We want a small electric crop-spraying drone with six rotors for contractors who spray smallholdings: rice terraces, orchards, odd-shaped plots a tractor can't reach. They fly it themselves all season and pay for their own repairs, so a propeller, a motor or a leg has to be changed at the field edge with ordinary hand tools. Plan on 500 a year. I'd like the works cost, without batteries, at about 1,200 dollars. We're a small light-metal and plastics workshop. We can't work composites, and any tooling has to pay for itself within two seasons.

It must lift 5 litres (5 kg) of spray and stay up 8 minutes with that load. Take-off mass has to stay under 15 kg. It should empty the 5 litres in 2.5 minutes or less, with the outermost nozzles at least 1.4 m apart. It will get landings of 3 g, so size it for that. Everything on it lives in drifting mist of water-diluted chemicals and field dust, and gets a rinse at night.

Our customers already own six-cell 22.2 V, 8 Ah lithium packs, 165 x 64 x 45 mm and 1.1 kg each, on XT90-S plugs. Use two of those, and let them be swapped without tools. For transport it goes onto van shelves 2.1 m long and 0.8 m deep, standing upright with the propellers on. It may come apart into two pieces at most, one to a shelf.

# The design

**What 15 kg and 3 g ask for**

At the 15 kg limit the craft weighs 147 N, so each of six rotors hovers at 24.5 N. A 3 g landing on four leg posts gives 15 x 9.81 x 3 / 4 = 110 N a post. That load, and full rotor thrust taken as 44 N, size the frame. Two packs take 2.2 kg and the spray 5 kg, which leaves under 8 kg for everything else.

**Rotors**

I take a stock 5212 outrunner of 340 rpm per volt with a 19 inch propeller, about 43 N at full throttle. Six give 258 N, 1.75 times the limit weight. Four would give 172 N, only 1.17 times, with too little left for control.

The motor makes about 0.027 N m per amp after losses, so a 36 A limit gives its 0.97 N m peak. Hover at 15 kg needs 24.5/43 x 0.97 = 0.55 N m, under the rated 0.6. That's 8 % to spare on an estimated thrust, so the motor's heat must be measured in a loaded hover, and a larger motor taken if it's too hot. The propeller sits straight on the bell, and the motor's own two ball bearings carry it. On a 500 mm radius, neighbouring axes stand 500 mm apart and the 482 mm blade circles clear each other by 18 mm.

**Getting it onto a van shelf**

With its arms spread, the craft is about 0.99 m across even with its blades turned lengthwise, too much for a 0.8 m shelf. Taking arms off would make more than two pieces. So arms must fold.

Folding them straight down fails. With its legs off the body stands on the tank, and the arm plane is then 378 mm up, while an arm reaches 474 mm from its hinge. So the four diagonal arms swing 60 degrees sideways and lie parallel to the two fixed side arms, with 14 mm between motor mounts. The folded body is about 1.48 x 0.57 m. Each leg frame joins a front and a rear arm, so the undercarriage comes off first.

**Hub and arm joint**

Two 2 mm plates, 30 mm apart, hold each folding arm on a pin at 90 mm radius and in a clip at 138 mm. The 48 mm between them sets the forces. A landing load at 332 mm puts 110 x 242 / 48 = 555 N on the clip and 445 N on the root. That works the plates hard round the pivots, to an estimated 250 MPa still to be tested, so they are 7075-T6.

Carbon laminate would be lighter, but we'd have to buy every plate and tube finished, and I doubt that the cost aim allows it. Plates are laser-cut, with the pin seats reamed afterwards.

The arm is 22 x 1 mm 7075 tube. Landing bends it with 110 x 194 = 21.3 N m at the clip, or 64 MPa on 331 mm³. A 16 mm tube would survive, but at full thrust it would bend about 8 mm at the motor instead of 3. It would also leave 3 mm each side of the 8 mm pin, where a 3.5 mm power lead has to pass.

A thumb screw through both jaws of the clip shuts the tube in. A second clip with a spring latch parks the folded arm.

**Parts that repeat six times**

Six arms make 3,000 of each motor-mount shell and 6,000 root halves a year. So I plan injection moulds for them, in glass-filled nylon, though their payback isn't costed yet. One pair of mount moulds serves all arms. The two front mounts are red, so the pilot can see which way it points.

The mount shells pinch the tube and carry a 2 mm aluminium plate under the motor. The speed controller hangs below, in the air.

**Batteries under cover**

Packs slung at the sides would sit in the mist. I lay them side by side on a padded deck above the hub, under a dome, with the flight controller on rubber dampers beneath. The packs' top corners lie 121 mm from the dome's centre and its inside radius is 124.4 mm, so the packs set its size.

At 500 a year I don't expect an injection mould this large to pay back, so the dome is vacuum-formed ASA. To change packs, fold the antenna mast, slacken one thumb screw, twist the dome 5 degrees, lift it, pull the plugs, lift their leads out of the slits in the foam ring and open two hook-and-loop straps.

At full throttle six motors draw 216 A, or 108 A through each plug, which is rated 90 A and 120 A peak. That's if the packs share evenly: how worn ones share must be measured, and the current limit lowered if a plug passes 120 A. The sockets are keyed, and either pack fits either side.

**Tank, pump and spray line**

The HDPE tank is blow-moulded and strapped under two rails. Its floor falls to a sump with a flat sole, on which the craft stands with its legs off. A bottom outlet would be crushed there. Instead a weighted foot and soft hose draw from the sump to an outlet in the rear wall, whose lower edge is 32 mm above the 5 litre mark.

The shell holds about 25 litres, far more than the rated load, so ticks mark 3, 4 and 5 litres.

The pump gives 3 l/min at 3 bar. Four nozzles of 0.6 l/min take 2.4 l/min, or 12 W at that pressure, and the motor's rated 0.06 N m at 3,000 rpm gives 19 W. A 0.3 mm filter with a screw-off bowl guards the nozzles. The boom is 14 mm tube, 1,840 mm long, with push-in fittings tied along it.

**Legs that straddle the tank**

Legs dropped from the 300 mm hub would land inside the tank's 380 mm length, and even beside a smaller tank they'd give a narrower stance than the arms do. So they hang from the diagonal arms at 332 mm radius. Two identical bent 20 x 1 mm tubes stand 332 mm apart, each held by two M4 screws in sockets glued to the arms. The nozzles hang 73 mm above the ground.

**Leads through a folding joint**

Each arm has two 14 AWG leads and a signal lead inside its tube. They pass either side of the pin. In the folding arms they lie in a loose coil, which gives the length the fold takes. They plug into a varnished distribution board between the plates.

**Assembly and repair**

Pins, clips, board and arms go on the bottom plate. The top plate closes the hub, then come two side trays, rails, pump, tank, undercarriage, filter foam, avionics, packs and dome. The pick-up goes into the tank before the filler elbow is welded on.

A propeller comes off with two screws. A motor takes four mount screws, three bullet plugs and four motor screws. The undercarriage takes four leg screws and the feed hose, and a leg then slides out of its boom clamp once the pinch screw is slack.

**Check against the brief**

- 5 kg payload: met, with thrust of 1.75 times the limit weight.
- Take-off under 15 kg: missed as long as the tank can be filled past 5 litres. With 5 litres it's to be tested: the budget is 8.5 kg dry with packs, so 13.5 kg. The aluminium parts push the dry mass to about 9.8 kg, and some 6 m of power leads add about 0.2 kg. That makes 15 kg, so it isn't shown to fit: the craft must be weighed with the smaller, lighter tank, and lightened if it's still over.
- 8 minutes: to be tested. By estimate, 80 % of 16 Ah at 1,700 W gives 10 minutes.
- 5 litres in 2.5 minutes: met by the pump's and nozzles' ratings, 2.1 minutes, but for the little that stays in the sump.
- Outer nozzles 1.4 m apart: met, 1.57 m. The middle gap is 740 mm against 415 mm at the sides, so evenness is to be tested.
- 3 g landing: to be tested. The arm tube sees only 64 MPa, but the plates' 250 MPa is an estimate. The legs have no dampers. With only two posts down both stresses double, and 500 MPa is about where 7075-T6 yields. So the plates must be made thicker round the pivots, or the legs given dampers, before release.
- Van shelves: met for size, in two pieces; how the body stands there is open until the smaller tank is worked out. The folded body takes 1.48 x 0.57 m and the undercarriage 1.84 x 0.67 m. On the present tank's sole, 67 mm from middle to edge with the weight some 370 mm up, the body tips at 67/370 = 0.18 g, so two 25 mm straps with cam buckles, 2.5 m long, come with it. Each goes round the shelf and over the three parallel arms on one side, between the tray and the leg sockets, and is drawn hand-tight.
- Packs swapped without tools: met.
- Field repairs: met for propeller, motor and leg. A bent arm tube means opening the hub, with 26 screws in the top plate and the four thumb screws.
- Mist, dust and rinsing: to be tested. The motors are open, with only bearing shields and varnish, and the hoses need soaking in the real chemicals. Mist would get in through the 10 mm gap under the dome's flange and up through the top plate's 134 mm service window, so filter foam closes both. That plate has no lightening windows, which would let in more mist to save 32 g. The packs' cooling is to be tested with the foam.
- 500 a year: the moulds and laser-cut plates are chosen for it.
- 1,200 dollars, and tooling paid back in two seasons: not costed; parts, labour and moulds must be priced before any mould is ordered. Aluminium for carbon, shared moulds, a formed dome and stock motors serve it.

Other trade-offs: the tank can be overfilled, and brim-full the craft can't lift off. Half-full it can, badly overloaded, so the tank must shrink to hold barely 5 litres at the brim (15 - 10, to be redone with the weighed dry mass), and what the body then stands on has to be worked out. That leaves hardly any room for the outlet above the 5 litre mark, so its seal must be tested for leaks under liquid. It has no baffles, so the load can surge. A smaller tank leaves it less room; flights must show whether it needs baffles too. About 0.1 litre stays behind when level, and 0.7 litre at 10 degrees nose up, so the smaller tank needs a narrower sump round the foot. With no more than each pack's own protection, a short could set an arm's leads alight. So the distribution board has a 40 A fuse for each arm, which carries its 36 A, and a 125 A fuse for each pack, which carries 108 A. The leads from the packs to the board come before the fuses and have only the packs' own protection. The buyer must still say whether the customers' packs have any; if not, each needs a fuse at the pack. Pulling both plugs is the hard stop, but they lie inside the ring of blades. So the receiver has a stop channel with its own lead to a gate on the board, which cuts all six throttle signals without the flight controller, and the speed controllers are set to stop their motors when the signal goes. Only a stop command shuts the gate, so a lost link or a broken lead doesn't drop the craft. But a broken lead also leaves the stop dead without a sign, so the pilot tries it from outside the blades, with the motors idling, before each day's first flight. The receiver still gets its 5 V through the flight controller, and if that feed fails, this stop fails too. So the receiver needs its own 5 V lead from the board, which isn't in the model yet. This stop is to be tested with the propellers off. The model below leaves out the two shelf straps and still has the 25 litre tank; the smaller one must be in place before release.

design.py (build123d, millimetres) builds the pieces and their assembly, and ends with product, the parts list, where each made piece names the folder of its shop programs. Its other words: bodies: what moves as one, the first standing still; joins: how the copies of a body hold; joints: a tree, each at 0 in the pose drawn; stops: copies that meet at the end of a range; cables: drawn only; order: each copy with the way it comes from, and how far; show: about six seconds of the product at work; limbs: a latch, tab or flap that bends as part of its piece; carries: the load of its use; yearly: how many are made in a year; spec: the ratings, loads, sizes and flows of such a product; drives: what moves each axis; tools: tool points with their payload; balances: it walks, flies, swims or balances. Part 1 of 3:

FILE: design.py
import functools
import math

from build123d import *


# Layout: the boom runs along x, the front is -y, bearings count anticlockwise from +x
ARM_Z = 480  # plane of the arms above the floor
MOTOR_R = 500
BEARINGS = (0, 60, 120, 180, 240, 300)
FOLD = {60: -1, 120: 1, 240: -1, 300: 1}  # each diagonal arm swings this way, toward its side arm
SIDES = (0, 180)
RED = (240, 300)
BLACK = tuple(a for a in BEARINGS if a not in RED)
FOLD_ANGLE = 60
BLADE_ANGLE = {0: 4, 60: 4, 120: -5, 180: -3, 240: -4, 300: 2}
M3_CLEAR, M4_CLEAR, STANDOFF_AF = 3.4, 4.5, 5.5
DRAFT, PIN_DRAFT = 1.5, 0.6
CORNER = 4  # of bent sheet pieces

# Hub
PLATE, THIN = 2, 1.5
HUB_GAP = 30
HUB_FLAT, HUB_FLAT_W = 150, 82  # a flat square to each arm
HUB_NOTCH, HUB_NOTCH_W = 143, 36  # a notch between two arms
FLOOR_Z, ROOF_Z = ARM_Z - HUB_GAP / 2, ARM_Z + HUB_GAP / 2  # inner faces of the two plates
UNDER_Z, OVER_Z = FLOOR_Z - PLATE, ROOF_Z + PLATE
PIVOT_R, PIN_D, PIN_HOLE, PIN_THREAD, PIN_CHAMFER = 90, 8, 8.2, 8, 0.3
PIN_SEAT, SPIGOT_PLAY, SPIGOT_L = 6, 0.04, 1.8  # each end of a pin stands in a reamed hole of a plate
ROOT_D, ROOT_BORE, ROOT_L, ROOT_BOSS, ROOT_PLAY = 27.6, 22.2, 30, 14, 0.15
CLIP_R = 138  # flight clip from the centre
CLIP_W, CLIP_SEAT, CLIP_JAW, CLIP_TAIL = 14, 11.1, 19, 6
CLIP_BOLTS, CLIP_HOLE, CLIP_WALL = (18, 25), 6.1, 3.5  # the plates are screwed to tapped sleeves in each clip
LOCK_Y, LOCK_HOLE, LOCK_L, LOCK_THREAD, LOCK_HEAD = -13.05, 4.1, 40, 12, (16, 3.5)  # a thumb screw through both jaws shuts the tube in
CLINCH_HOLE = 5.4  # M4 self-clinching nut
PARK_L, PARK_W, PARK_JAW, PARK_BOLTS = 61, 22, 8, (20.5, 27.5)  # parking clip, from the pivot
LATCH_ROOT, LATCH_T, LATCH_BARB, LATCH_AT = 13.5, 2.6, 1.1, 5
CLAMP_W, CLAMP_BOLT, CLAMP_GAP, BOSS_D = 14, 16, 0.2, 8  # the side arms' clamps
CLAMP_PEG_Y, CLAMP_PEG, CLAMP_SPIGOT, CLAMP_PILOT, CLAMP_PLAY = 8, 2.6, 5.6, 1.5, 0.2  # they locate a half in its plate and on its fellow
LEAD_WINDOW, SERVICE_WINDOW = 46, 134  # the battery leads rise through the one, and the board's plugs are reached through the other

# Arms
TUBE_D, TUBE_WALL = 22, 1
TUBE_IN, TUBE_OUT, TUBE_PIN_HOLE = PIVOT_R - ROOT_L / 2, 455, 8.4  # only the nylon root bears on the pin
BUSH_BORE, BUSH_L, BUSH_LIP = 18, 6, 1.2  # keeps the leads off the tube's edge
PEG_X, PEG_D, PEG_HOLE = -74, 3.8, 4  # levels the mount on its tube
MOUNT_OUTLINE = ((-52, 19), (-24, 32), (30, 32), (55, 26), (64, 13))  # about the motor's axis, x outward
MOUNT_TOP, MOUNT_BOTTOM = 9, 10
MOUNT_WALL = 2
COLLAR_X, COLLAR_W, COLLAR_H, COLLAR_ROUND = (-98, -45), 28.4, 14, 8.5
COLLAR_GAP = 0.4  # the screws draw it shut on the tube
COLLAR_WALL, COLLAR_POCKETS = 2.2, [-91 + 11 * k for k in range(4)]  # the tube lies on the ribs between them
NOSE_X = 47
COLLAR_SCREWS = [(x, s * CLAMP_BOLT) for x in (-91, -59) for s in (1, -1)]
PLATE_SCREWS = [(x, s * y) for x, y in ((-26, 23), (37, 21)) for s in (1, -1)]
SCREW_BOSS, SCREW_CLEAR, SCREW_PILOT = 6.5, 3.1, 2.4  # for 2.9 thread-forming screws
MOTOR_PLATE_OUTLINE = ((-44, 19), (-24, 30), (30, 30), (46, 26))
PHASE_X, PHASE_HOLE = -33, 14
MOTOR_Z = MOUNT_TOP + PLATE
ESC_X, ESC_SIZE, ESC_TIES = 10, (60, 34, 13), (-6, 22)  # under the mount
PHASE_PITCH, PHASE_DOWN, BULLET_D, BULLET_L = 5, 4, 3.5, 7  # the motor's three bullet plugs in the controller's end

# Motor 5212 and propeller
MOTOR_D, MOTOR_BASE, MOTOR_RIM, MOTOR_SEAT = 60, 56, 31, 39
MOTOR_HOLES = [(x, y) for x, y in ((12.5, 0), (0, 12.5), (-12.5, 0), (0, -12.5))]  # M3 on a 25 circle
STATOR_D, STATOR_Z, STATOR_H, SLOTS, POLES = 52, 12, 12, 24, 28
BEARING_TUBE, BEARING_Z = 18, (2, 23)  # two 695 bearings
SHAFT_D, PILOT_D = 5, 4
PROP_SCREWS = ((-6, 0), (6, 0))
PROP_HUB, PROP_HUB_H = 26, 6
BLADE = (  # radius, leading edge, trailing edge, pitch angle, thickness
    (9, 8, 8, 0, 5), (20, 12, 12, 8, 5.5), (36, 13, 15, 21, 4.6), (60, 16, 24, 22, 4.2), (88, 17, 28, 17, 3.8),
    (120, 17, 26, 13, 3.4), (150, 16, 24, 10, 3), (180, 15, 20, 8, 2.6), (205, 13, 16, 7, 2.2), (228, 10, 12, 7, 1.7), (241, 6, 8, 6, 1.1))

# Dome, packs and avionics
DOME_R, DOME_FLANGE, DOME_SKIRT, DOME_DRAFT = 126, 142, 12, 3
DOME_WALL = 1.6
POST_R, POST_L = 135, 10  # leads and cooling air pass under the flange
POST_BEARING, STUD_BEARINGS, DOME_TURN = 45, (135, 225, 315), 5  # the dome twists under three studs, and a thumb screw keeps it there
STUD_D, STUD_NECK, STUD_GAP, STUD_HEAD, STUD_THREAD = 8, 3, 1.8, (7, 1.5), 6
KEYHOLE, THUMB_NOTCH, DOME_SEAT = 7.6, 13, 12
DOME_SEAL, DOME_SQUEEZE = (252, 261), 0.5  # a ring of filter foam under the flange, inside the studs
DOME_Z = OVER_Z + POST_L
PACK, PAD_T, PAD_L = (64, 165, 45), 4, 160  # two packs side by side under the dome
WEB_W, WEB_T = 20, 1.2  # webbing
PACK_STRAP_Y = 27
PILLARS, PILLAR_L = [(sx * 72, sy * 50) for sx in (1, -1) for sy in (1, -1)], 35
LIP_W, LIP_H, LIP_PAD = 84, 15, (80, 11, 3)  # the packs lie on the deck between its two padded lips
DECK_Z, DECK_L, DECK_EAR = OVER_Z + PILLAR_L, PACK[1] + 2 * LIP_PAD[2], 14
DECK_WINDOW, DECK_WINDOW_PITCH = (44, 58), (58, 74)
PACK_Z = DECK_Z + THIN + PAD_T
DAMPERS, DAMPER_H, DAMPER_HOLE = [(sx * 66, sy * 38) for sx in (1, -1) for sy in (1, -1)], 10, 7
FC_Z = OVER_Z + DAMPER_H + THIN
FC, RECEIVER, RECEIVER_Y = (44, 68, 15), (20, 40, 12), -77
BOARD_AF, BOARD_LOBE, BOARD_T, BOARD_LIFT = 104, (46, 178), 2, 6  # a hexagon, with a lobe for each converter
BOARD_HOLES = [(sx * 46, sy * 26.5) for sx in (1, -1) for sy in (1, -1)]
BOARD_Z = FLOOR_Z + BOARD_LIFT
ARM_SOCKET_R = 29  # the leads of a folded arm bend between its plug and its tube
XT60, XT60_NOSE, XT60_GRIP = (17.3, 15.5, 8.2), (7.5, 13.6, 6.4), 11  # XT60I: two poles and a signal pin
XT60_PITCH, XT60_PIN_IN, XT60_HOLE, XT60_SIGNAL = 7.2, 0.95, 2.7, 3.65
PACK_PADS, PACK_HOLE = ((11, 11), (11, -11)), 4.4  # plus and minus of the right pack, mirrored for the left, for 10 AWG leads
SEAL_D, SEAL_T = 54, 8  # foam, squeezed between board and bottom plate
WINDOW_FILTER_T = 6  # filter foam in the service window
ARM_FUSE, ARM_FUSE_R = (10, 3.1, 3.1), 33  # between two arm sockets
PACK_FUSE, PACK_FUSE_X = (11, 13, 6), 7.5  # between the pads of a pack
HEADER_AT, HEADER = (0, -49), (23.9, 4.5, 6)  # JST PH, eleven poles
STOP_POLE = 10  # the last pole, for the receiver's stop channel
PUMP_SOCKET_AT, PUMP_SOCKET, JST_GRIP = (9.25, 48.5), (7.4, 5.75, 7), 3  # JST XH, two poles
LEAD_D, LEAD_DROP, LEAD_PITCH, LEAD_CLIP_FOOT = 5, 8, 15, 3  # the battery leads under the bottom plate
LEAD_CLIPS = [(x, y) for x, y in BOARD_HOLES if y < 0]
PLUG_R, PLUG_BEARINGS = 158, (322, 218)
PLUG, PLUG_NOSE, PLUG_SCREW = (10.5, 22.5, 21), (7, 19, 9), 16  # XT90
PLUG_KEY = 2  # two bevels on the minus side key the nose in its socket

# Antenna mast
MAST_X, FORK_W, FORK_L, FORK_H, FORK_FLOOR = 158, 15, 26, 20, 5
KNUCKLE_T, KNUCKLE_W, KNUCKLE_H, HEEL_GAP, KNUCKLE_EYE = 8, 14, 30, 0.1, 3.1
WASHER_D, WASHER_T, WASHER_SQUEEZE = 14, 1, 0.2  # rubber washers hold the mast by friction
FORK_SCREW = 8
MAST_PIVOT = FORK_FLOOR + KNUCKLE_W / 2 + HEEL_GAP
MAST_LEAD, MAST_LEAD_WAY = (-22, 6, -7), (-1, 0.5, 0)  # from the pivot: here the antenna's lead goes in under the dome
ROD_D, ROD_L = 5, 108
ROD_SEAT, ROD_BORE = 12, 5.1
DISH_D, DISH_T, DISH_HUB, DISH_SEAT, DISH_ROOF = 56, 1.5, 10, 8, 1  # under the antenna
PUCK_D, PUCK_H, PUCK_BRIM, PUCK_CROWN = 60, 15, 8, 36
ROD_Z = KNUCKLE_H - KNUCKLE_W / 2 - ROD_SEAT  # above the pivot
PUCK_Z = ROD_Z + ROD_L + DISH_ROOF + DISH_T

# Side trays
BRACKET_X, BRACKET_Y, BRACKET_L, BRACKET_DROP, BRACKET_IN, BRACKET_OUT = 150, -23, 96, 16, 21, 22
TRAY_Z = UNDER_Z - BRACKET_DROP + THIN
TRAY_X, TRAY_Y = 198, -46  # middle of a tray, which reaches forward from its arm
TRAY_QUARTER = ((45, 16), (39, 29), (44, 42), (42, 72), (14, 72), (6, 67))
TRAY_SCREW_IN, TRAY_SCREWS = 34, (-12, 12)  # from the tray's middle
TRAY_SLOT_L, TRAY_SLOT_Y = 48, (-41, -14, 14)
TRAY_TIE_X, TRAY_TIE_Y = 195, 9
GUARD_D, GUARD_L = 30, 36

# Rails, tank and pump
RAIL_D, RAIL_X, RAIL_L, RAIL_DROP = 14, 46, 372, 31
RAIL_Z = UNDER_Z - RAIL_DROP
HANGER_L, HANGER_SCREW, HANGER_JAW, HANGER_Y, PUMP_HANGER_Y = 21, 12.5, 5.5, 108, 174
SLIT, SLIP = 1.5, 0.15  # of all pinch collars, and their play on drawn tube
STRETCH = 0.5  # of rubber sleeves on their tubes
SLEEVE_D, SLEEVE_L = 22, 22  # under the straps, and outside the hangers, where the tank's round ends make it stiff
TANK_W, TANK_L, TANK_H, TANK_CORNER, TANK_EDGE, TANK_BLEND = 236, 380, 284, 52, 45, 3
TANK_WALL, ELBOW_WALL, CAP_WALL = 1.5, 3, 2.2
TANK_Y, TANK_Z = -8, RAIL_Z - SLEEVE_D / 2 + RAIL_X * math.tan(math.radians(DRAFT))  # middle of its top, which falls to both sides and bears on the sleeves
SUMP_DOWN, SOLE = 320, (-68, 84)  # the floor falls from both ends to a sump, on whose sole the craft stands with its legs off
RIB_W, RIB_H, RIB_L, RIB_OFF = 14, 4, 160, 20  # two ribs stiffen the top at each strap, and hold its rail sleeves between them
FILL_TICKS, TICK_L, TICK_W, TICK_DEPTH = (269, 258, 247), (16, 16, 60), 2, 0.4  # 3, 4 and the rated 5 litres, on the right side
CHIN_DOWN, CHIN = 127, 24  # below the belt its front leans forward
NECK_D, NECK_DOWN, NECK_END = 82, 51, 216  # the elbow is butt-welded on ahead of the grip, where the hot plate has room
GRIP_OUTLINE, GRIP_W, GRIP_ROUND = ((-150, -135), (-212, -135), (-215, -269), (-150, -269)), 34, 12
STRAP_Y, BELT_DOWN = 66, 111
OUTLET_X, OUTLET_DOWN, OUTLET_HOLE, OUTLET_OFF = -58, 204, 20, 18  # in the rear wall, above the rated fill
PICK_UP_D, PICK_UP_BORE, BARB_L = 12, 9, 14  # a soft hose inside the tank leads to a weighted foot in the sump
FOOT_Y, FOOT_D, FOOT_H, FOOT_GAP = -45, 30, 18, 3
FILTER_D, FILTER_HEAD, FILTER_DOWN, BOWL_L, BOWL_THREAD, BOWL_PITCH = 30, 13, 68, 38, 26, 2  # on the pump's inlet
ELBOW_D, ELBOW_BEND, ELBOW_REACH = 76, 44, 60  # about the end of the tank's neck
FILLER_D, FILLER_SHOULDER, FILLER_TOP = 44, 60, 94
FILLER_PITCH, FILLER_TURNS, FILLER_THREAD = 5, 2, 18.5  # the thread starts so far under the mouth
THREAD_DEPTH, THREAD_CREST, THREAD_ROOT, THREAD_PLAY, THREAD_FLANK = 2, 0.9, 1.8, 0.3, 30
CAP_BORE, CAP_COLLAR, CAP_COLLAR_D, CAP_RELIEF = FILLER_D + 2 * THREAD_PLAY, 24, 52, (2, 10)
CAP_AF, CAP_H, CAP_FLANGE = 64, 35, 82
GASKET_T, GASKET_SQUEEZE, VENT_D = 2, 0.3, 5
PUMP_PLATE_Y, PUMP_PLATE_W, PUMP_PLATE_DROP = 190, 132, 126
PUMP_AT = (25, 222, 378)  # middle of the head
PUMP_FEET = [(x, z) for x in (-76, -18) for z in (30, -30)]
PUMP_D, PUMP_HEAD, PUMP_CAN, PUMP_PORT, PUMP_INLET = 44, 50, 100, 44, 30

# Legs, boom and spray line
LEG_R, LEG_D, LEG_BEND = 332, 20, 50
LEG_WALL = 1
LEG_X, LEG_Y = LEG_R * math.cos(math.radians(60)), LEG_R * math.sin(math.radians(60))
SOCKET_D, SOCKET_CHAMFER = 28, 1
SOCKET_TOP, SOCKET_BOTTOM, SOCKET_FLOOR = 14, 52, 16  # from the arm's axis
SOCKET_PIN, SOCKET_PIN_L = 3, 6  # a spring pin sets the glued socket on its arm
SOCKET_SCREW, LEG_SCREW_L, LEG_SCREW_TIP = 37, 25, 8.8  # it passes a hole in the leg and presses its far wall into the seat
BOOM_D, BOOM_L, BOOM_Z, BOOM_AHEAD = 14, 1840, 175, 45
BOOM_Y = -LEG_Y - BOOM_AHEAD
BLOCK_W, BLOCK_T, BLOCK_BACK, BLOCK_FRONT, BLOCK_UP = 36, 10, 21, 28, 37  # the clamp on the leg, its middle above the boom
BLOCK_SCREW, HOOK_BOLT, HOOK_THREAD = 15.5, 8, 12
HOOK_W, HOOK_T, HOOK_RING, HOOK_EYE, HOOK_EYE_UP, HOOK_SCREW, HOOK_JAW = 28, 10, 20, 16, 22, 12, 8
HOSE_D, HOSE_BORE = 14, 11
TEE_D, TEE_COLLAR, TEE_NECK, TEE_STOP, TEE_END, TEE_BORE = 20, 28, 28, 34, 54, 9
NOZZLE_X, STEM_L, NOZZLE_L, NOZZLE_D = (370, 785), 52, 35, 19
END_X = 860
LINE_OFF = (BOOM_D + TEE_COLLAR) / 2  # the tees' collars lie on the boom
LINE_Y, LINE_Z = BOOM_Y - LINE_OFF * math.cos(math.radians(45)), BOOM_Z - LINE_OFF * math.sin(math.radians(45))
FEED_Y, FEED_Z = BOOM_Y - LINE_OFF, 135
HOSE_TIE_X, TEE_TIE, FEED_TIE = 140, 13, 20
TIE_W, TIE_T = 3.6, 1.2
FEED_WAY = ((-160, 186, 384), (-166, 30, 347), (-128, -196, 334), (-26, -266, 294))  # corners of the feed hose's way round the tank
FEED_RUN, FEED_BEND = (104, 56), 60  # straight out of the pump and into the tee

BASE = (Align.CENTER, Align.CENTER, Align.MIN)
HEAD = (Align.CENTER, Align.CENTER, Align.MAX)


def polar(r, angle, across=0):
    c, s = math.cos(math.radians(angle)), math.sin(math.radians(angle))
    return r * c - across * s, r * s + across * c


def both_sides(half):
    """A closed anticlockwise outline from the points on its +y side."""
    return [(x, -y) for x, y in half] + [(x, y) for x, y in reversed(half) if y]


def rounded(points, radius):
    with BuildSketch() as outline:
        Polygon(*points, align=None)
        fillet(outline.vertices(), radius)
    return outline.sketch


def wrapped(rounds, grow=0):
    """What a taut band encloses: rounds are (x, y, radius), anticlockwise."""
    rounds = [(x, y, r + grow) for x, y, r in rounds]
    normals = [math.degrees(math.atan2(b[1] - a[1], b[0] - a[0]) - math.acos((a[2] - b[2]) / math.dist(a[:2], b[:2]))) for a, b in zip(rounds, rounds[1:] + rounds[:1])]
    on = lambda c, angle: Vector(c[:2]) + Vector(polar(c[2], angle))
    with BuildSketch() as area:
        with BuildLine():
            for k, here in enumerate(rounds):
                arrive, leave = normals[k - 1], normals[k]
                ThreePointArc(on(here, arrive), on(here, arrive + (leave - arrive) % 360 / 2), on(here, leave))
                Line(on(here, leave), on(rounds[(k + 1) % len(rounds)], leave))
        make_face()
    return area.sketch


def turned(points):
    """A solid of revolution about z through (radius, z) points."""
    with BuildPart() as solid:
        with BuildSketch(Plane.XZ):
            Polygon(*points, align=None)
        revolve()
    return solid.part


def tube(d, wall, length):
    with BuildPart() as piece:
        with BuildSketch(Plane.YZ):
            Circle(d / 2)
            Circle(d / 2 - wall, mode=Mode.SUBTRACT)
        extrude(amount=length / 2, both=True)
    return piece.part


# Places
def arm(a):
    return Pos(0, 0, ARM_Z) * Rot(0, 0, a)


def mount(a):
    return arm(a) * Pos(MOTOR_R, 0, 0)


def motor(a):
    return mount(a) * Pos(0, 0, MOTOR_Z)


def rotor(a):
    return motor(a) * Rot(0, 0, BLADE_ANGLE[a])


def plug(a):
    return Rot(0, 0, a) * Pos(PLUG_R, 0, FLOOR_Z)


def spot(place, *point):
    return tuple((place * Pos(*point)).position)


def way(place, *direction):
    return tuple(Vector(spot(place, *direction)) - place.position)


FLIP = Rot(180, 0, 0)
CLIPS = [arm(a) * Pos(CLIP_R, 0, 0) * Rot(0, 0, 90 + 90 * s) for a, s in FOLD.items()]
PARKS = [arm(a) * Pos(PIVOT_R, 0, 0) * Rot(0, 0, s * FOLD_ANGLE) * Pos(PARK_L, 0, 0) * Rot(0, 0, 90 - 90 * s) for a, s in FOLD.items()]
SLEEVES = [spot(c, 0, y, 0)[:2] for places, bolts in ((CLIPS, CLIP_BOLTS), (PARKS, PARK_BOLTS)) for c in places for y in bolts]
LOCKS = [spot(c, 0, LOCK_Y, 0)[:2] for c in CLIPS]
CLAMP_PEGS = [polar(CLIP_R, a, s * CLAMP_PEG_Y) for a in SIDES for s in (1, -1)]
CLAMP_BOLTS = [polar(CLIP_R, a, s * CLAMP_BOLT) for a in SIDES for s in (1, -1)]
PIVOTS = [polar(PIVOT_R, a) for a in BEARINGS]
POST, STUDS = polar(POST_R, POST_BEARING), [polar(POST_R, a) for a in STUD_BEARINGS]
ARM_SOCKETS = [Rot(0, 0, a) * Pos(ARM_SOCKET_R, 0, BOARD_Z + BOARD_T) for a in BEARINGS]
BATTERY_SOCKETS = [plug(a) * Rot(0, 0, 90 - 90 * s) for a, s in zip(PLUG_BEARINGS, (1, -1))]  # the left one is turned round, so that both have minus toward the front
BOARD_SOCKETS = [Pos(x, y, BOARD_Z + BOARD_T) for x, y in (HEADER_AT, PUMP_SOCKET_AT)]
RECEIVER_AT = Pos(0, RECEIVER_Y, OVER_Z) * Rot(0, 0, 90)
LEG_SOCKETS = [arm(a) * Pos(LEG_R, 0, 0) for a in FOLD]
HANGERS = [Pos(sx * RAIL_X, y, RAIL_Z) * Rot(0, 0, 90 - 90 * sx) for y in (-HANGER_Y, HANGER_Y, PUMP_HANGER_Y) for sx in (1, -1)]
SLEEVE_Y = (STRAP_Y, HANGER_Y + (HANGER_L + SLEEVE_L) / 2)
HANGER_HOLES = [spot(h, s * HANGER_SCREW, 0, 0)[:2] for h in HANGERS for s in (1, -1)]
MAST = Pos(MAST_X, 0, OVER_Z + MAST_PIVOT)
TANK = Pos(0, TANK_Y, TANK_Z)
ELBOW = TANK * Pos(0, -NECK_END, -NECK_DOWN)
CAP = ELBOW * Pos(0, -ELBOW_REACH, FILLER_TOP + GASKET_T - GASKET_SQUEEZE)
OUTLET_AT = (OUTLET_X, TANK_L / 2 - abs(OUTLET_X) * math.tan(math.radians(DRAFT)), -OUTLET_DOWN)
OUTLET = TANK * Pos(*OUTLET_AT) * Rot(90, 0, 0)
FOOT = TANK * Pos(0, FOOT_Y, TANK_WALL - SUMP_DOWN + FOOT_D / 2 * math.tan(math.radians(DRAFT)))
PUMP = Pos(*PUMP_AT)
SUCTION_AT = spot(OUTLET, 0, 14, -OUTLET_OFF)
FILTER = PUMP * Pos(0, 0, -FILTER_DOWN) * Rot(0, 0, math.degrees(math.atan2(SUCTION_AT[1] - PUMP_AT[1], SUCTION_AT[0] - PUMP_AT[0])))
HOOKS = [Pos(s * LEG_X, BOOM_Y, BOOM_Z) for s in (1, -1)]
BLOCKS = [Pos(s * LEG_X, -LEG_Y, BOOM_Z + BLOCK_UP) for s in (1, -1)]
TEES = [Pos(s * x, LINE_Y, LINE_Z) for s in (1, -1) for x in NOZZLE_X]
FEED = Pos(0, FEED_Y, FEED_Z)
TUBE_ENDS = [Pos(sx * RAIL_X, s * RAIL_L / 2, RAIL_Z) * Rot(-90 * s, 0, 0) for sx in (1, -1) for s in (1, -1)] + [Pos(s * BOOM_L / 2, BOOM_Y, BOOM_Z) * Rot(0, 90 * s, 0) for s in (1, -1)]
SIGNAL_PLUGS = [Pos(x, s * FC[1] / 2, FC_Z + 8) * Rot(0, 0, 90 - 90 * s) for x, s in ((-6, -1), (10, 1), (10, -1))] + [RECEIVER_AT * Pos(0, -RECEIVER[1] / 2, 6) * Rot(0, 0, 180)]


# Hub
def hub_outline():
    points = []
    for a in BEARINGS:
        points += [polar(HUB_FLAT, a, s * HUB_FLAT_W / 2) for s in (-1, 1)] + [polar(HUB_NOTCH, a + 30, s * HUB_NOTCH_W / 2) for s in (-1, 1)]
    return rounded(points, 6)


def bottom_plate_blank():
    with BuildPart() as plate:
        with BuildSketch():
            add(hub_outline())
            with Locations(*[Rot(0, 0, a) * Pos(PLUG_R - 8, 0) for a in PLUG_BEARINGS]):
                RectangleRounded(36, 44, 5)  # tabs for the battery sockets
            with Locations(*[Rot(0, 0, a) * Pos(PLUG_R, 0) for a in PLUG_BEARINGS]):
                RectangleRounded(PLUG[0] + 0.6, PLUG[1] + 0.6, 1, mode=Mode.SUBTRACT)
            Circle(LEAD_WINDOW / 2, mode=Mode.SUBTRACT)
            with Locations((0, 111), (0, -111)):
                RectangleRounded(50, 40, 12, mode=Mode.SUBTRACT)  # lightening windows, clear of the board
            with Locations(*[Rot(0, 0, a) * Pos(89, 0) for a in (28, 152, 208, 332)]):
                RectangleRounded(44, 36, 12, mode=Mode.SUBTRACT)
            with Locations(*SLEEVES, *CLAMP_BOLTS, *BOARD_HOLES, *HANGER_HOLES[:8], *[polar(PLUG_R, a, s * PLUG_SCREW) for a in PLUG_BEARINGS for s in (1, -1)]):
                Circle(M3_CLEAR / 2, mode=Mode.SUBTRACT)
            with Locations(*CLAMP_PEGS):
                Circle((CLAMP_PEG + CLAMP_PLAY) / 2, mode=Mode.SUBTRACT)
            with Locations(*LOCKS):
                Circle(LOCK_HOLE / 2 + 0.1, mode=Mode.SUBTRACT)
        extrude(amount=PLATE)
    return plate.part


def make_bottom_plate():
    with BuildPart() as plate:
        add(bottom_plate_blank())
        with Locations(*PIVOTS):
            Cylinder(PIN_SEAT / 2, 2 * PLATE, mode=Mode.SUBTRACT)
    return plate.part


def top_plate_blank():
    with BuildPart() as plate:
        with BuildSketch():
            add(hub_outline())
            with Locations((MAST_X - 8, 0)):
                RectangleRounded(34, FORK_L + 6, 4)  # tab for the mast
            Circle(SERVICE_WINDOW / 2, mode=Mode.SUBTRACT)  # the only window, so that little mist rises under the dome
            with Locations(*SLEEVES, *CLAMP_BOLTS, *PILLARS, POST, *STUDS, (MAST_X, FORK_SCREW), (MAST_X, -FORK_SCREW)):
                Circle(M3_CLEAR / 2, mode=Mode.SUBTRACT)
            with Locations(*CLAMP_PEGS):
                Circle((CLAMP_PEG + CLAMP_PLAY) / 2, mode=Mode.SUBTRACT)
            with Locations(*DAMPERS):
                Circle(DAMPER_HOLE / 2, mode=Mode.SUBTRACT)
        extrude(amount=PLATE)
    return plate.part


def make_top_plate():
    with BuildPart() as plate:
        add(top_plate_blank())
        with Locations(*PIVOTS):
            Cylinder(PIN_SEAT / 2, 2 * PLATE, mode=Mode.SUBTRACT)
        with Locations(*LOCKS):
            Cylinder(CLINCH_HOLE / 2, 2 * PLATE, mode=Mode.SUBTRACT)
    return plate.part


def make_pivot_pin():
    end = HUB_GAP / 2 + SPIGOT_L
    with BuildPart() as pin:
        Cylinder(PIN_D / 2, HUB_GAP)
        Cylinder((PIN_SEAT - SPIGOT_PLAY) / 2, 2 * end)
        chamfer([e for k in (0, -1) for e in pin.edges().filter_by(GeomType.CIRCLE).group_by(Axis.Z)[k]], PIN_CHAMFER)
        with Locations(Pos(0, 0, end), FLIP * Pos(0, 0, end)):
            Cylinder(2, PIN_THREAD + 2, align=HEAD, mode=Mode.SUBTRACT)  # M4
            Cylinder(1.65, PIN_THREAD + 5.5, align=HEAD, mode=Mode.SUBTRACT)
    return pin.part


def half_ring(length, foot):
    """Half a sleeve for the arm tube, standing on z = foot, with drafted ends."""
    with BuildPart() as ring:
        with BuildSketch(Plane.XY.offset(foot)):
            Rectangle(length, 2 * ROOT_D)
        extrude(amount=ROOT_D / 2, taper=DRAFT)
        Cylinder(ROOT_D / 2, 2 * length, rotation=(0, 90, 0), mode=Mode.INTERSECT)
    return ring.part


def root_skin():
    with BuildPart() as skin:
        add(half_ring(ROOT_L, 0))
        with BuildSketch(Plane.XY.offset(8)):
            Circle(ROOT_BOSS / 2)
        extrude(amount=HUB_GAP / 2 - ROOT_PLAY - 8, taper=DRAFT)  # thrust face toward the plate
    return skin.part


def make_root_half():
    with BuildPart() as half:
        add(root_skin())
        Cylinder(ROOT_BORE / 2, 2 * ROOT_L, rotation=(0, 90, 0), mode=Mode.SUBTRACT)
        Cylinder(PIN_HOLE / 2, 2 * HUB_GAP, mode=Mode.SUBTRACT)
    return half.part


def clamp_skin():
    with BuildPart() as skin:
        add(half_ring(CLAMP_W, CLAMP_GAP))
        with BuildSketch(Plane.XY.offset(CLAMP_GAP)):
            with Locations((0, CLAMP_BOLT), (0, -CLAMP_BOLT)):
                Circle(BOSS_D / 2)
        extrude(amount=HUB_GAP / 2 - CLAMP_GAP, taper=1)
        with BuildSketch(Plane.XY.offset(CLAMP_GAP)):
            Rectangle(3.5, 2 * CLAMP_BOLT)
        extrude(amount=HUB_GAP / 2 - CLAMP_GAP, taper=1)  # rib that bears on the plate
        with BuildSketch(Plane.XY.offset(HUB_GAP / 2)):
            with Locations((0, CLAMP_PEG_Y), (0, -CLAMP_PEG_Y)):
                Circle(CLAMP_PEG / 2)
        extrude(amount=CLAMP_PILOT, taper=10)
    return skin.part


def make_clamp_half():
    with BuildPart() as half:
        add(clamp_skin())
        Cylinder(TUBE_D / 2, 2 * CLAMP_W, rotation=(0, 90, 0), mode=Mode.SUBTRACT)
        with BuildSketch(Plane.XY.offset(CLAMP_GAP)):
            with Locations((0, CLAMP_BOLT)):
                Circle(CLAMP_SPIGOT / 2)
        extrude(amount=-CLAMP_PILOT, taper=10)
        with BuildSketch(Plane.XY.offset(CLAMP_GAP)):
            with Locations((0, -CLAMP_BOLT)):
                Circle((CLAMP_SPIGOT + CLAMP_PLAY) / 2)
        extrude(amount=CLAMP_PILOT, taper=10, mode=Mode.SUBTRACT)
        with BuildSketch(Plane.XY.offset(HUB_GAP / 2)):
            with Locations((0, CLAMP_BOLT), (0, -CLAMP_BOLT)):
                Circle(1.6)
        extrude(amount=-HUB_GAP / 2 - CLAMP_PILOT, taper=-PIN_DRAFT, mode=Mode.SUBTRACT)
    return half.part


def clip_body(side, width):
    with BuildPart() as clip:
        extrude(Plane.YZ * side, amount=width / 2)
        draft(clip.faces().filter_by(Axis.X, reverse=True), Plane.YZ, 0.6)
        mirror(about=Plane.YZ)
    return clip.part


def arm_clip_blank():
    """The tube enters from -y between two stiff jaws: the upper one bears the thrust and the landing."""
    top, seat, back = HUB_GAP / 2, CLIP_SEAT, CLIP_BOLTS[1] + CLIP_TAIL
    near, far, inside = seat + CLIP_WALL, CLIP_BOLTS[1] + CLIP_WALL, top - CLIP_WALL
    with BuildSketch() as side:
        with BuildLine():
            Polyline((0, seat), (3 - CLIP_JAW, seat), (-CLIP_JAW, seat + 1.4), (-CLIP_JAW, top), (back, top), (back, -top), (-CLIP_JAW, -top), (-CLIP_JAW, -seat - 1.4), (3 - CLIP_JAW, -seat), (0, -seat))
            ThreePointArc((0, -seat), (seat, 0), (0, seat))
        make_face()
        fillet(side.vertices().group_by(Axis.X)[-1], 2)
        add(rounded(((8, -inside), (far, -inside), (far, inside), (8, inside), (near, 2), (near, -2)), 1.5), mode=Mode.SUBTRACT)
    return clip_body(side.sketch, CLIP_W)


def make_arm_clip():
    with BuildPart() as clip:
        add(arm_clip_blank())
        with Locations(*[(0, y) for y in CLIP_BOLTS]):
            Cylinder(CLIP_HOLE / 2, 2 * HUB_GAP, mode=Mode.SUBTRACT)
        with Locations((0, LOCK_Y)):
            Cylinder(LOCK_HOLE / 2, 2 * HUB_GAP, mode=Mode.SUBTRACT)
    return clip.part


def parking_clip_blank():
    """The tube enters from -y: the stiff lower jaw bears the arm's weight, the upper one springs and latches."""
    top, seat, back = HUB_GAP / 2, CLIP_SEAT, PARK_BOLTS[1] + CLIP_TAIL
    near, far, inside, leaf, crest, heel = seat + CLIP_WALL, PARK_BOLTS[1] + CLIP_WALL, top - CLIP_WALL, seat + LATCH_T, seat - LATCH_BARB, polar(seat, 45)
    with BuildSketch() as side:
        with BuildLine():
            Polyline((0, -seat), (4 - PARK_JAW, -seat), (-PARK_JAW, -seat - 1.6), (-PARK_JAW, -top), (back, -top), (back, top), (LATCH_ROOT, top), (LATCH_ROOT, leaf), (-PARK_JAW, leaf), (-PARK_JAW, seat + 0.6),
                     (-LATCH_AT - 0.4, crest), (0.4 - LATCH_AT, crest), (2.6 - LATCH_AT, seat), (LATCH_ROOT, seat), (LATCH_ROOT, heel[1]), heel)
            ThreePointArc(heel, (seat, 0), (0, -seat))
        make_face()
        fillet(side.vertices().group_by(Axis.X)[-1], 2)
        fillet([side.vertices().sort_by_distance((LATCH_ROOT, z))[0] for z in (leaf, seat, heel[1])], 1)
        add(rounded(((8, -inside), (far, -inside), (far, inside), (LATCH_ROOT + CLIP_WALL, inside), (LATCH_ROOT + CLIP_WALL, 5), (near, 3), (near, -2)), 1.5), mode=Mode.SUBTRACT)
    return clip_body(side.sketch, PARK_W)


def make_parking_clip():
    with BuildPart() as clip:
        add(parking_clip_blank())
        with Locations(*[(0, y) for y in PARK_BOLTS]):
            Cylinder(CLIP_HOLE / 2, 2 * HUB_GAP, mode=Mode.SUBTRACT)
    return clip.part


# Arms
def make_arm_tube():
    """Along x, measured from the hub's centre."""
    with BuildPart() as piece:
        with Locations(((TUBE_IN + TUBE_OUT) / 2, 0, 0)):
            add(tube(TUBE_D, TUBE_WALL, TUBE_OUT - TUBE_IN))
        with Locations((PIVOT_R, 0, 0)):
            Cylinder(TUBE_PIN_HOLE / 2, 2 * TUBE_D, mode=Mode.SUBTRACT)
        with Locations((LEG_R, 0, 0)):
            Cylinder(SOCKET_PIN / 2, TUBE_D, align=HEAD, mode=Mode.SUBTRACT)  # for the leg socket's pin; on a side arm it drains the tube
        with Locations((MOTOR_R + PEG_X, 0, 0)):
            Cylinder(PEG_HOLE / 2, TUBE_D, align=HEAD, mode=Mode.SUBTRACT)
    return piece.part


def make_arm_bush():
    r = TUBE_D / 2 - TUBE_WALL + 0.2
    return turned(((BUSH_BORE / 2 + 0.5, -BUSH_LIP), (TUBE_D / 2, -BUSH_LIP), (TUBE_D / 2, 0), (r, 0), (r, BUSH_L - 1), (r - 0.6, BUSH_L), (BUSH_BORE / 2, BUSH_L), (BUSH_BORE / 2, 0)))


def mount_outline(inset=0):
    with BuildSketch() as outline:
        add(rounded(both_sides(MOUNT_OUTLINE), 9))
        if inset:
            offset(amount=-inset)
    return outline.sketch


@functools.cache
def mount_skin(height, lobes, nose):
    """Outside of one shell of the motor mount, from the split at z = 0."""
    with BuildPart() as skin:
        extrude(mount_outline(), amount=height + nose, taper=2 * DRAFT)
        chamfer(skin.edges().group_by(Axis.Z)[-1], 1.2)
        if nose:
            with Locations((NOSE_X, 0, height)):
                Box(200, 100, 10, align=(Align.MAX, Align.CENTER, Align.MIN), mode=Mode.SUBTRACT)  # bed of the motor plate
        with BuildPart() as collar:
            with BuildSketch():
                with Locations((sum(COLLAR_X) / 2, 0)):
                    Rectangle(COLLAR_X[1] - COLLAR_X[0], COLLAR_W)
            extrude(amount=COLLAR_H, taper=DRAFT)
            fillet(collar.edges().group_by(Axis.Z)[-1].filter_by(Axis.X), COLLAR_ROUND)
        with BuildSketch():
            with Locations(*[(x, y - math.copysign(2, y)) for x, y in COLLAR_SCREWS]):
                SlotCenterToCenter(4, BOSS_D, rotation=90)
        extrude(amount=lobes, taper=DRAFT)
    return skin.part


def mount_shell(height, lobes, nose, hole):
    with BuildPart() as shell:
        add(mount_skin(height, lobes, nose))
        with BuildPart(mode=Mode.SUBTRACT) as hollow:
            extrude(mount_outline(MOUNT_WALL), amount=height - MOUNT_WALL, taper=2 * DRAFT)
            fillet(hollow.edges().group_by(Axis.Z)[-1], 1)
            with BuildSketch(Plane.XY.offset(height)):
                with Locations(*PLATE_SCREWS):
                    Circle(SCREW_BOSS / 2 + 0.2)
            extrude(amount=-height, taper=1, mode=Mode.SUBTRACT)  # bosses
        with BuildSketch(Plane.YZ.offset(COLLAR_X[0] - 1)):
            Circle(TUBE_D / 2)
        extrude(amount=COLLAR_X[1] - COLLAR_X[0] + 2, mode=Mode.SUBTRACT)  # the tube's seat
        with BuildPart(mode=Mode.SUBTRACT) as pockets:
            with BuildSketch():
                with Locations(*[(x, 0) for x in COLLAR_POCKETS]):
                    Rectangle(8.5, COLLAR_W - 2 * COLLAR_WALL)
            extrude(amount=COLLAR_H - COLLAR_WALL, taper=DRAFT)
            fillet(pockets.edges().group_by(Axis.Z)[-1].filter_by(Axis.X), COLLAR_ROUND - COLLAR_WALL)
        with BuildSketch(Plane.XY.offset(lobes)):
            with Locations(*COLLAR_SCREWS, *PLATE_SCREWS):
                Circle(hole / 2)
        extrude(amount=-lobes, taper=-PIN_DRAFT, mode=Mode.SUBTRACT)
    return shell.part


def make_mount_top():
    with BuildPart() as top:
        add(mount_shell(MOUNT_TOP, MOTOR_Z, PLATE, SCREW_CLEAR))
        with Locations((-6, 0)):
            Box(70, 34, 4 * MOUNT_TOP, mode=Mode.SUBTRACT)  # room for the motor's screws and leads
        with Locations((4, 0)):
            Box(46, 50, 4 * MOUNT_TOP, mode=Mode.SUBTRACT)  # and for its cooling air
        with Locations((MOUNT_OUTLINE[0][0] - 1, 0)):
            Box(100, 100, 2 * COLLAR_GAP, align=(Align.MAX, Align.CENTER, Align.CENTER), mode=Mode.SUBTRACT)
    return top.part


def make_mount_bottom():
    """Drawn open side down, like the top."""
    with BuildPart() as bottom:
        add(mount_shell(MOUNT_BOTTOM, MOUNT_BOTTOM, 0, SCREW_PILOT))
        with Locations((-31, 0)):
            Box(22, 26, 4 * MOUNT_BOTTOM, mode=Mode.SUBTRACT)  # the leads pass down to the controller
        with Locations((sum(ESC_TIES) / 2, 0)):
            Box(20, 26, 4 * MOUNT_BOTTOM, mode=Mode.SUBTRACT)  # air reaches the controller's back
        with Locations(*[(x, s * (ESC_SIZE[1] + TIE_T) / 2) for x in ESC_TIES for s in (1, -1)]):
            Box(TIE_W + 0.4, 2.4, 4 * MOUNT_BOTTOM, mode=Mode.SUBTRACT)  # for the ties
        with Locations((PEG_X, 0, TUBE_D / 2 + 1)):
            Cylinder(PEG_D / 2, 3, align=HEAD)
    return bottom.part


def make_motor_plate():
    with BuildPart() as plate:
        with BuildSketch():
            add(rounded(both_sides(MOTOR_PLATE_OUTLINE), 4))
            Circle(6, mode=Mode.SUBTRACT)  # under the shaft's end
            with PolarLocations(19.5, 4, 45):
                Circle(7.5, mode=Mode.SUBTRACT)  # cooling air, under the motor
            with Locations((PHASE_X, 0)):
                Circle(PHASE_HOLE / 2, mode=Mode.SUBTRACT)
            with Locations(*MOTOR_HOLES, *PLATE_SCREWS):
                Circle(M3_CLEAR / 2, mode=Mode.SUBTRACT)
        extrude(amount=PLATE)
    return plate.part


def make_speed_controller():
    with BuildPart() as esc:
        Box(*ESC_SIZE, align=HEAD)
        fillet(esc.edges().filter_by(Axis.X), 3)
        with Locations(*[(-ESC_SIZE[0] / 2, k * PHASE_PITCH, -PHASE_DOWN) for k in (-1, 0, 1)]):
            Cylinder(BULLET_D / 2, 2 * BULLET_L + 1, rotation=(0, 90, 0), mode=Mode.SUBTRACT)  # sockets for 3.5 bullet plugs
    return esc.part


def make_phase_plug():
    r = BULLET_D / 2 + 0.02  # its leaves spring in the socket
    return turned(((0, -BULLET_L), (r - 0.5, -BULLET_L), (r, 0.8 - BULLET_L), (r, 0), (r + 0.5, 0), (r + 0.5, BULLET_L - 1), (0, BULLET_L - 1)))


# The bought motor, from its mounting face up
def make_motor_base():
    with BuildPart() as base:
        add(turned(((5.5, 6), (6.5, 6), (6.5, 0), (MOTOR_BASE / 2, 0), (MOTOR_BASE / 2, 5), (MOTOR_BASE / 2 - 1, 6), (BEARING_TUBE / 2, 6), (BEARING_TUBE / 2, 27), (6.5, 27), (6.5, 23), (5.5, 23))))
        with PolarLocations(20.5, 8, 22.5):
            Cylinder(4.5, 14, mode=Mode.SUBTRACT)  # air windows
        with Locations(*MOTOR_HOLES):
            Cylinder(1.5, 5, align=BASE, mode=Mode.SUBTRACT)
    return base.part


def make_motor_stator():
    with BuildPart() as stator:
        with BuildSketch(Plane.XY.offset(STATOR_Z)):
            Circle(STATOR_D / 2)
            Circle(STATOR_D / 2 - 1.2, mode=Mode.SUBTRACT)
            with PolarLocations(STATOR_D / 2, SLOTS, 180 / SLOTS):
                Rectangle(4, 1.4, mode=Mode.SUBTRACT)  # slot mouths
            Circle(15)
            with PolarLocations(20, SLOTS):
                Rectangle(11, 2.2)  # teeth
            Circle(BEARING_TUBE / 2, mode=Mode.SUBTRACT)
        extrude(amount=STATOR_H)
    return stator.part


def make_motor_windings():
    with BuildPart() as coils:
        add(turned(((15.2, STATOR_Z - 3.5), (23, STATOR_Z - 3.5), (24.6, STATOR_Z - 1), (24.6, STATOR_Z + STATOR_H + 2), (23, STATOR_Z + STATOR_H + 4.5), (15.2, STATOR_Z + STATOR_H + 4.5))))
        with Locations((0, 0, STATOR_Z + STATOR_H / 2)):
            with PolarLocations(20, SLOTS):
                Box(12, 2.2, STATOR_H, mode=Mode.SUBTRACT)
            with PolarLocations(22, SLOTS, 180 / SLOTS):
                Box(10, 0.9, 3 * STATOR_H, mode=Mode.SUBTRACT)  # between two coils
    return coils.part


def make_motor_magnet_ring():
    with BuildPart() as ring:
        with BuildSketch(Plane.XY.offset(7)):
            Circle(MOTOR_D / 2)
            Circle(MOTOR_D / 2 - 1.5, mode=Mode.SUBTRACT)
        extrude(amount=MOTOR_RIM - 9)
        with Locations((0, 0, STATOR_Z + STATOR_H / 2)):
            with PolarLocations(STATOR_D / 2 + 1.6, POLES):
                Box(2.2, 4.8, STATOR_H + 1)  # magnets, 0.5 off the stator
    return ring.part


def make_motor_bell():
    r = MOTOR_D / 2
    with BuildPart() as bell:
        add(turned(((SHAFT_D / 2, 27), (3.8, 27), (3.8, 31), (11, 31), (13, 33), (r - 2.5, MOTOR_RIM - 2), (r, MOTOR_RIM - 2), (r, MOTOR_RIM), (r - 1.2, MOTOR_RIM + 1.2), (r - 3, MOTOR_RIM + 1.2), (12, 37), (11, MOTOR_SEAT), (SHAFT_D / 2, MOTOR_SEAT))))
        with BuildSketch(Plane.XY.offset(26)) as windows:
            Circle(r - 2.8)
            Circle(13.5, mode=Mode.SUBTRACT)
            with PolarLocations(20, 6):
                Rectangle(20, 4, mode=Mode.SUBTRACT)  # spokes
            fillet(windows.vertices(), 2.5)
        extrude(amount=15, mode=Mode.SUBTRACT)
        with Locations(*[(x, y, MOTOR_SEAT) for x, y in PROP_SCREWS]):
            Cylinder(1.5, 6, align=HEAD, mode=Mode.SUBTRACT)
    return bell.part


def make_motor_shaft():
    r = SHAFT_D / 2
    return turned(((0, 0.3), (r, 0.3), (r, 1.25), (2, 1.25), (2, 2), (r, 2), (r, MOTOR_SEAT), (PILOT_D / 2, MOTOR_SEAT), (PILOT_D / 2, MOTOR_SEAT + 4.6), (PILOT_D / 2 - 0.4, MOTOR_SEAT + 5), (0, MOTOR_SEAT + 5)))


def ring(bore, outside, height):
    with BuildPart() as piece:
        Cylinder(outside / 2, height, align=BASE)
        Cylinder(bore / 2, height, align=BASE, mode=Mode.SUBTRACT)
    return piece.part


def make_motor_circlip():
    with BuildPart() as clip:
        add(ring(4, 9, 0.7))
        with Locations((3, 0, 0)):
            Box(6, 3.3, 2, mode=Mode.SUBTRACT)
    return clip.part


def make_propeller(hand):
    """hand 1 turns anticlockwise, seen from above."""
    with BuildPart() as blade:
        for r, lead, trail, pitch, thick in BLADE:
            camber = 0.04 * (lead + trail) * (r > PROP_HUB)
            at = lambda u, up: Vector(hand * (lead - u * (lead + trail)), camber * 4 * u * (1 - u) + up * thick / 2).rotate(Axis.Z, hand * pitch)
            with BuildSketch(Plane.YZ.offset(r).shift_origin((r, 0, PROP_HUB_H / 2))):
                with BuildLine():
                    skin = Spline(at(1, 0.15), at(0.7, 0.7), at(0.35, 1), at(0.1, 0.72), at(0, 0), at(0.1, -0.72), at(0.35, -1), at(0.7, -0.7), at(1, -0.15))
                    Line(skin @ 1, skin @ 0)
                make_face()
        loft()
    with BuildPart() as propeller:
        Cylinder(PROP_HUB / 2, PROP_HUB_H, align=BASE)
        with PolarLocations(0, 2):
            add(blade.part)
        Cylinder(PILOT_D / 2 + 0.05, 20, mode=Mode.SUBTRACT)
        with Locations(*PROP_SCREWS):
            Cylinder(1.6, 20, mode=Mode.SUBTRACT)
    return propeller.part


def make_propeller_plate():
    with BuildPart() as plate:
        with BuildSketch():
            SlotOverall(PROP_HUB - 2, 16)
            with Locations(*PROP_SCREWS):
                Circle(M3_CLEAR / 2, mode=Mode.SUBTRACT)
        extrude(amount=PLATE)
    return plate.part


# Dome, packs and avionics
def dome_form(inset):
    """The dome as a solid, inset from its outside, over the underside of its flange."""
    r, lean = DOME_R - inset, math.radians(DOME_DRAFT)
    brim, shoulder = DOME_WALL - inset, (r * math.cos(lean), DOME_SKIRT + r * math.sin(lean))
    foot = (shoulder[0] + (shoulder[1] - brim) * math.tan(lean), brim)
    with BuildPart() as form:
        with BuildSketch(Plane.XZ) as side:
            with BuildLine():
                Polyline((0, DOME_SKIRT + r), (0, -10), (DOME_FLANGE + 20, -10), (DOME_FLANGE + 20, brim), foot, shoulder)
                RadiusArc(shoulder, (0, DOME_SKIRT + r), -r)
            make_face()
            fillet(side.vertices().sort_by_distance(foot)[0], 2 + inset)
        revolve()
    return form.part


def make_dome():
    with BuildPart() as dome:
        add(dome_form(0))
        add(dome_form(DOME_WALL), mode=Mode.SUBTRACT)
        Cylinder(DOME_FLANGE, 4 * DOME_R, mode=Mode.INTERSECT)
        with BuildSketch():
            for a in (POST_BEARING, *STUD_BEARINGS):
                SlotArc(Edge.make_circle(POST_R, start_angle=a - DOME_TURN, end_angle=a), M3_CLEAR)
            with Locations(*[polar(POST_R, a - DOME_TURN) for a in STUD_BEARINGS]):
                Circle(KEYHOLE / 2)
            with Locations(Rot(0, 0, POST_BEARING - DOME_TURN) * Pos(POST_R + THUMB_NOTCH / 2, 0)):
                SlotCenterToCenter(THUMB_NOTCH, THUMB_NOTCH)
        extrude(amount=2 * DOME_WALL, both=True, mode=Mode.SUBTRACT)
    return dome.part


def make_dome_stud():
    neck, (head, high), under = STUD_NECK / 2, STUD_HEAD, POST_L + STUD_GAP
    with BuildPart() as stud:
        add(turned(((0, 0), (STUD_D / 2, 0), (STUD_D / 2, POST_L), (neck, POST_L), (neck, under), (head / 2, under), (head / 2, under + high - 0.8), (head / 2 - 0.8, under + high), (0, under + high))))
        Cylinder(1.5, STUD_THREAD, align=BASE, mode=Mode.SUBTRACT)  # M3
        Cylinder(1.25, STUD_THREAD + 2, align=BASE, mode=Mode.SUBTRACT)
    return stud.part


def make_pack():
    with BuildPart() as pack:
        Box(*PACK, align=BASE)
        fillet(pack.edges().filter_by(Axis.Y), 4)
    return pack.part


def make_pack_pad():
    with BuildPart() as pad:
        with BuildSketch():
            RectangleRounded(2 * PACK[0] - 6, PAD_L, 6)
            with GridLocations(*DECK_WINDOW_PITCH, 2, 2):
                RectangleRounded(*DECK_WINDOW, 8, mode=Mode.SUBTRACT)
        extrude(amount=PAD_T)
    return pad.part


def make_lip_pad():
    with BuildPart() as pad:
        with BuildSketch():
            RectangleRounded(*LIP_PAD[:2], 3)
        extrude(amount=LIP_PAD[2])
    return pad.part


def band(rounds, width, thick):
    """A closed band in the plane xy, its width along z."""
    with BuildPart() as piece:
        extrude(wrapped(rounds, thick), amount=width / 2, both=True)
        extrude(wrapped(rounds), amount=width / 2, both=True, mode=Mode.SUBTRACT)
    return piece.part


def make_pack_strap():
    x, top = PACK[0], THIN + PAD_T + PACK[2]
    return band([(x - 0.1, 0.1, 0.1), (x - 4, top - 4, 4), (4 - x, top - 4, 4), (0.1 - x, 0.1, 0.1)], WEB_W, WEB_T)


def deck_floor():
    """What stays flat, between the bends of the two lips."""
    with BuildSketch() as floor:
        RectangleRounded(2 * PACK[0], DECK_L - 2 * THIN, 10)
        with Locations(*[(0, y) for _, y in PILLARS[:2]]):
            SlotCenterToCenter(2 * PILLARS[0][0], DECK_EAR)
        with GridLocations(*DECK_WINDOW_PITCH, 2, 2):
            RectangleRounded(*DECK_WINDOW, 8, mode=Mode.SUBTRACT)
        with Locations(*PILLARS):
            Circle(M3_CLEAR / 2, mode=Mode.SUBTRACT)
    return floor.sketch

def make_deck():
    y = DECK_L / 2
    with BuildPart() as deck:
        with BuildSketch(Plane.YZ) as side:
            Polygon((y - THIN, 0), (y + THIN, 0), (y + THIN, LIP_H), (y, LIP_H), (y, THIN), (y - THIN, THIN), align=None)
            for corner, radius in (((y, THIN), THIN), ((y + THIN, 0), 2 * THIN)):
                fillet(side.vertices().sort_by_distance(corner)[0], radius)
        extrude(amount=LIP_W / 2, both=True)
        fillet(deck.edges().filter_by(Axis.Y).group_by(Axis.Z)[-1], CORNER)
        mirror(about=Plane.XZ)
        extrude(deck_floor(), amount=THIN)
    return deck.part


def make_damped_plate():
    x, y = DAMPERS[0]
    quarter = ((FC[0] / 2, 16), (x + 7, y - 6), (x + 7, y + 8), (FC[0] / 2, FC[1] / 2))
    half = quarter + tuple((-u, v) for u, v in reversed(quarter))
    with BuildPart() as plate:
        with BuildSketch():
            add(rounded(half + tuple((-u, -v) for u, v in half), 5))
            RectangleRounded(26, 46, 8, mode=Mode.SUBTRACT)
            with Locations(*DAMPERS):
                Circle(DAMPER_HOLE / 2, mode=Mode.SUBTRACT)
        extrude(amount=THIN)
    return plate.part


def make_damper():
    r, h = DAMPER_HOLE / 2, DAMPER_H
    return turned(((1.5, -PLATE - 1.5), (r + 0.8, -PLATE - 1.5), (r + 0.8, -PLATE), (r, -PLATE), (r, 0), (5.5, 0), (7, h / 2), (5.5, h), (r, h), (r, h + THIN), (r + 0.8, h + THIN), (r + 0.8, h + THIN + 1.5), (1.5, h + THIN + 1.5), (1.5, h), (5, h / 2), (1.5, 0)))


def make_flight_controller():
    with BuildPart() as case:
        Box(*FC, align=BASE)
        fillet(case.edges().filter_by(Axis.Z), 4)
        chamfer(case.edges().group_by(Axis.Z)[-1], 1.5)
        with Locations(*[Pos(0, 0, -FC_Z) * p for p in SIGNAL_PLUGS[:3]]):
            Box(12, 8, 4, mode=Mode.SUBTRACT)  # JST GH sockets
    return case.part


def make_receiver():
    with BuildPart() as case:
        Box(*RECEIVER, align=BASE)
        fillet(case.edges().filter_by(Axis.Z), 2)
        with Locations((0, -RECEIVER[1] / 2, 6)):
            Box(12, 8, 4, mode=Mode.SUBTRACT)  # JST GH socket
    return case.part


def make_signal_plug():
    with BuildPart() as piece:
        Box(12.05, 8, 4.05)  # the contacts grip it in its socket
        with Locations((0, 2, 2.5)):
            Box(5, 3.6, 1)  # its key and latch
    return piece.part


def board_outline():
    with BuildSketch() as outline:
        RegularPolygon(BOARD_AF / 2, 6, major_radius=False, rotation=30)
        Rectangle(*BOARD_LOBE)
        fillet(outline.vertices(), 3)
    return outline.sketch


def make_board():
    with BuildPart() as board:
        with BuildSketch():
            add(board_outline())
            with Locations(*BOARD_HOLES):
                Circle(1.6, mode=Mode.SUBTRACT)
            with Locations(*[(s * x, y) for x, y in PACK_PADS for s in (1, -1)]):
                Circle(PACK_HOLE / 2, mode=Mode.SUBTRACT)
            with Locations(*[polar(ARM_SOCKET_R, a, s * XT60_PITCH / 2) for a in BEARINGS for s in (1, -1)]):
                Circle(XT60_HOLE / 2, mode=Mode.SUBTRACT)
            with PolarLocations(ARM_SOCKET_R + XT60_SIGNAL, len(BEARINGS)):
                SlotOverall(2, 1, rotation=90, mode=Mode.SUBTRACT)
        extrude(amount=BOARD_T)
    return board.part


def make_lead_seal():
    with BuildPart() as seal:
        with BuildSketch():
            Circle(SEAL_D / 2)
            with Locations(*[(s * x, y) for x, y in PACK_PADS for s in (1, -1)]):
                Circle(LEAD_D / 2, mode=Mode.SUBTRACT)
        extrude(amount=SEAL_T)
    return seal.part


def make_dome_seal():
    """Filter foam on the top plate, slit from above at each hole, so that the leads lift out."""
    with BuildPart() as seal:
        add(ring(*DOME_SEAL, POST_L + DOME_SQUEEZE))
        with Locations(*[Rot(0, 0, a) * Pos(sum(DOME_SEAL) / 4, t, PLUG[2] + 16 - HUB_GAP - PLATE) for a in PLUG_BEARINGS for t in (5.5, -5.5)]):
            Cylinder(LEAD_D / 2, 20, rotation=(0, 90, 0), mode=Mode.SUBTRACT)
        with Locations(Plane((MAST_X + MAST_LEAD[0], MAST_LEAD[1], MAST_PIVOT + MAST_LEAD[2]), z_dir=MAST_LEAD_WAY)):
            Cylinder(1.5, 16, align=BASE, mode=Mode.SUBTRACT)
    return seal.part


def make_window_filter():
    """Filter foam pressed into the service window, slit from its rim to the holes for the harness and the stop lead."""
    with BuildPart() as piece:
        Cylinder(SERVICE_WINDOW / 2 + 0.2, WINDOW_FILTER_T, align=BASE)
        with Locations((SIGNAL_PLUGS[0].position.X, HEADER_AT[1])):
            Cylinder(1.75, 4 * WINDOW_FILTER_T, mode=Mode.SUBTRACT)
        with Locations((STOP_POLE, HEADER_AT[1])):
            Cylinder(0.6, 4 * WINDOW_FILTER_T, mode=Mode.SUBTRACT)
    return piece.part


def make_fuse(size):
    with BuildPart() as fuse:
        Box(*size, align=BASE)
    return fuse.part


def xt60_body(start, length, width, height):
    """Along x, about the axis of its poles; two bevels on the minus side key it."""
    with BuildPart() as body:
        with Locations((start, 0, XT60[2] / 2)):
            Box(length, width, height, align=(Align.MIN, Align.CENTER, Align.CENTER))
        chamfer(body.edges().filter_by(Axis.X).group_by(Axis.Y)[-1], height / 4)
    return body.part


def make_arm_socket():
    """It lies on the board, its two solder pins at x = 0, its mouth toward +x."""
    mouth = XT60[0] - XT60_PIN_IN
    with BuildPart() as socket:
        add(xt60_body(-XT60_PIN_IN, *XT60))
        add(xt60_body(mouth - XT60_NOSE[0], *XT60_NOSE), mode=Mode.SUBTRACT)
        with Locations((0, XT60_PITCH / 2, 1), (0, -XT60_PITCH / 2, 1)):
            Cylinder(XT60_HOLE / 2 - 0.1, BOARD_T + 2.5, align=HEAD)
    return socket.part


def make_arm_plug():
    mouth, (deep, wide, high) = XT60[0] - XT60_PIN_IN, XT60_NOSE
    with BuildPart() as piece:
        add(xt60_body(mouth, XT60_GRIP, XT60[1], XT60[2] - 0.4))
        add(xt60_body(mouth - deep + 0.3, deep, wide + 0.05, high + 0.05))  # the contacts grip it in its socket
    return piece.part


def make_jst_socket(size):
    with BuildPart() as socket:
        Box(*size, align=BASE)
        with Locations((0, 0, 1.5)):
            Box(size[0] - 1.6, size[1] - 1.4, size[2], align=BASE, mode=Mode.SUBTRACT)
            with Locations((0, size[1] / 2)):
                Box(2, 2, size[2], align=BASE, mode=Mode.SUBTRACT)  # keyway
    return socket.part


def make_jst_plug(size):
    with BuildPart() as piece:
        with Locations((0, 0, 1.5)):
            Box(size[0] - 1.55, size[1] - 1.35, size[2] + JST_GRIP - 1.5, align=BASE)  # the contacts grip it in its socket
            with Locations((0, size[1] / 2 - 0.6)):
                Box(1.8, 1, size[2], align=BASE)
    return piece.part


def make_lead_clip():
    """Hangs under the bottom plate, on one of the board's screws."""
    with BuildPart() as clip:
        with BuildSketch(Plane.YZ):
            with Locations((0, -LEAD_DROP / 2 - 2)):
                RectangleRounded(LEAD_PITCH + LEAD_D + 3, LEAD_DROP + 4, 2)
            with Locations((LEAD_PITCH / 2, -LEAD_DROP), (-LEAD_PITCH / 2, -LEAD_DROP)):
                Circle(LEAD_D / 2, mode=Mode.SUBTRACT)
                Rectangle(LEAD_D - 1.5, LEAD_D, align=(Align.CENTER, Align.MAX), mode=Mode.SUBTRACT)
        extrude(amount=3.5, both=True)
        with Locations((0, 0, -LEAD_CLIP_FOOT)):
            Box(10, 8, 2 * LEAD_DROP, align=HEAD, mode=Mode.SUBTRACT)
        Cylinder(1.6, 2 * LEAD_DROP, mode=Mode.SUBTRACT)
    return clip.part


def xt90_nose(length):
    """Down from z = 0, with its minus pole toward -y."""
    with BuildPart() as nose:
        Box(*PLUG_NOSE[:2], length, align=HEAD)
        chamfer(nose.edges().filter_by(Axis.Z).group_by(Axis.Y)[0], PLUG_KEY)
    return nose.part
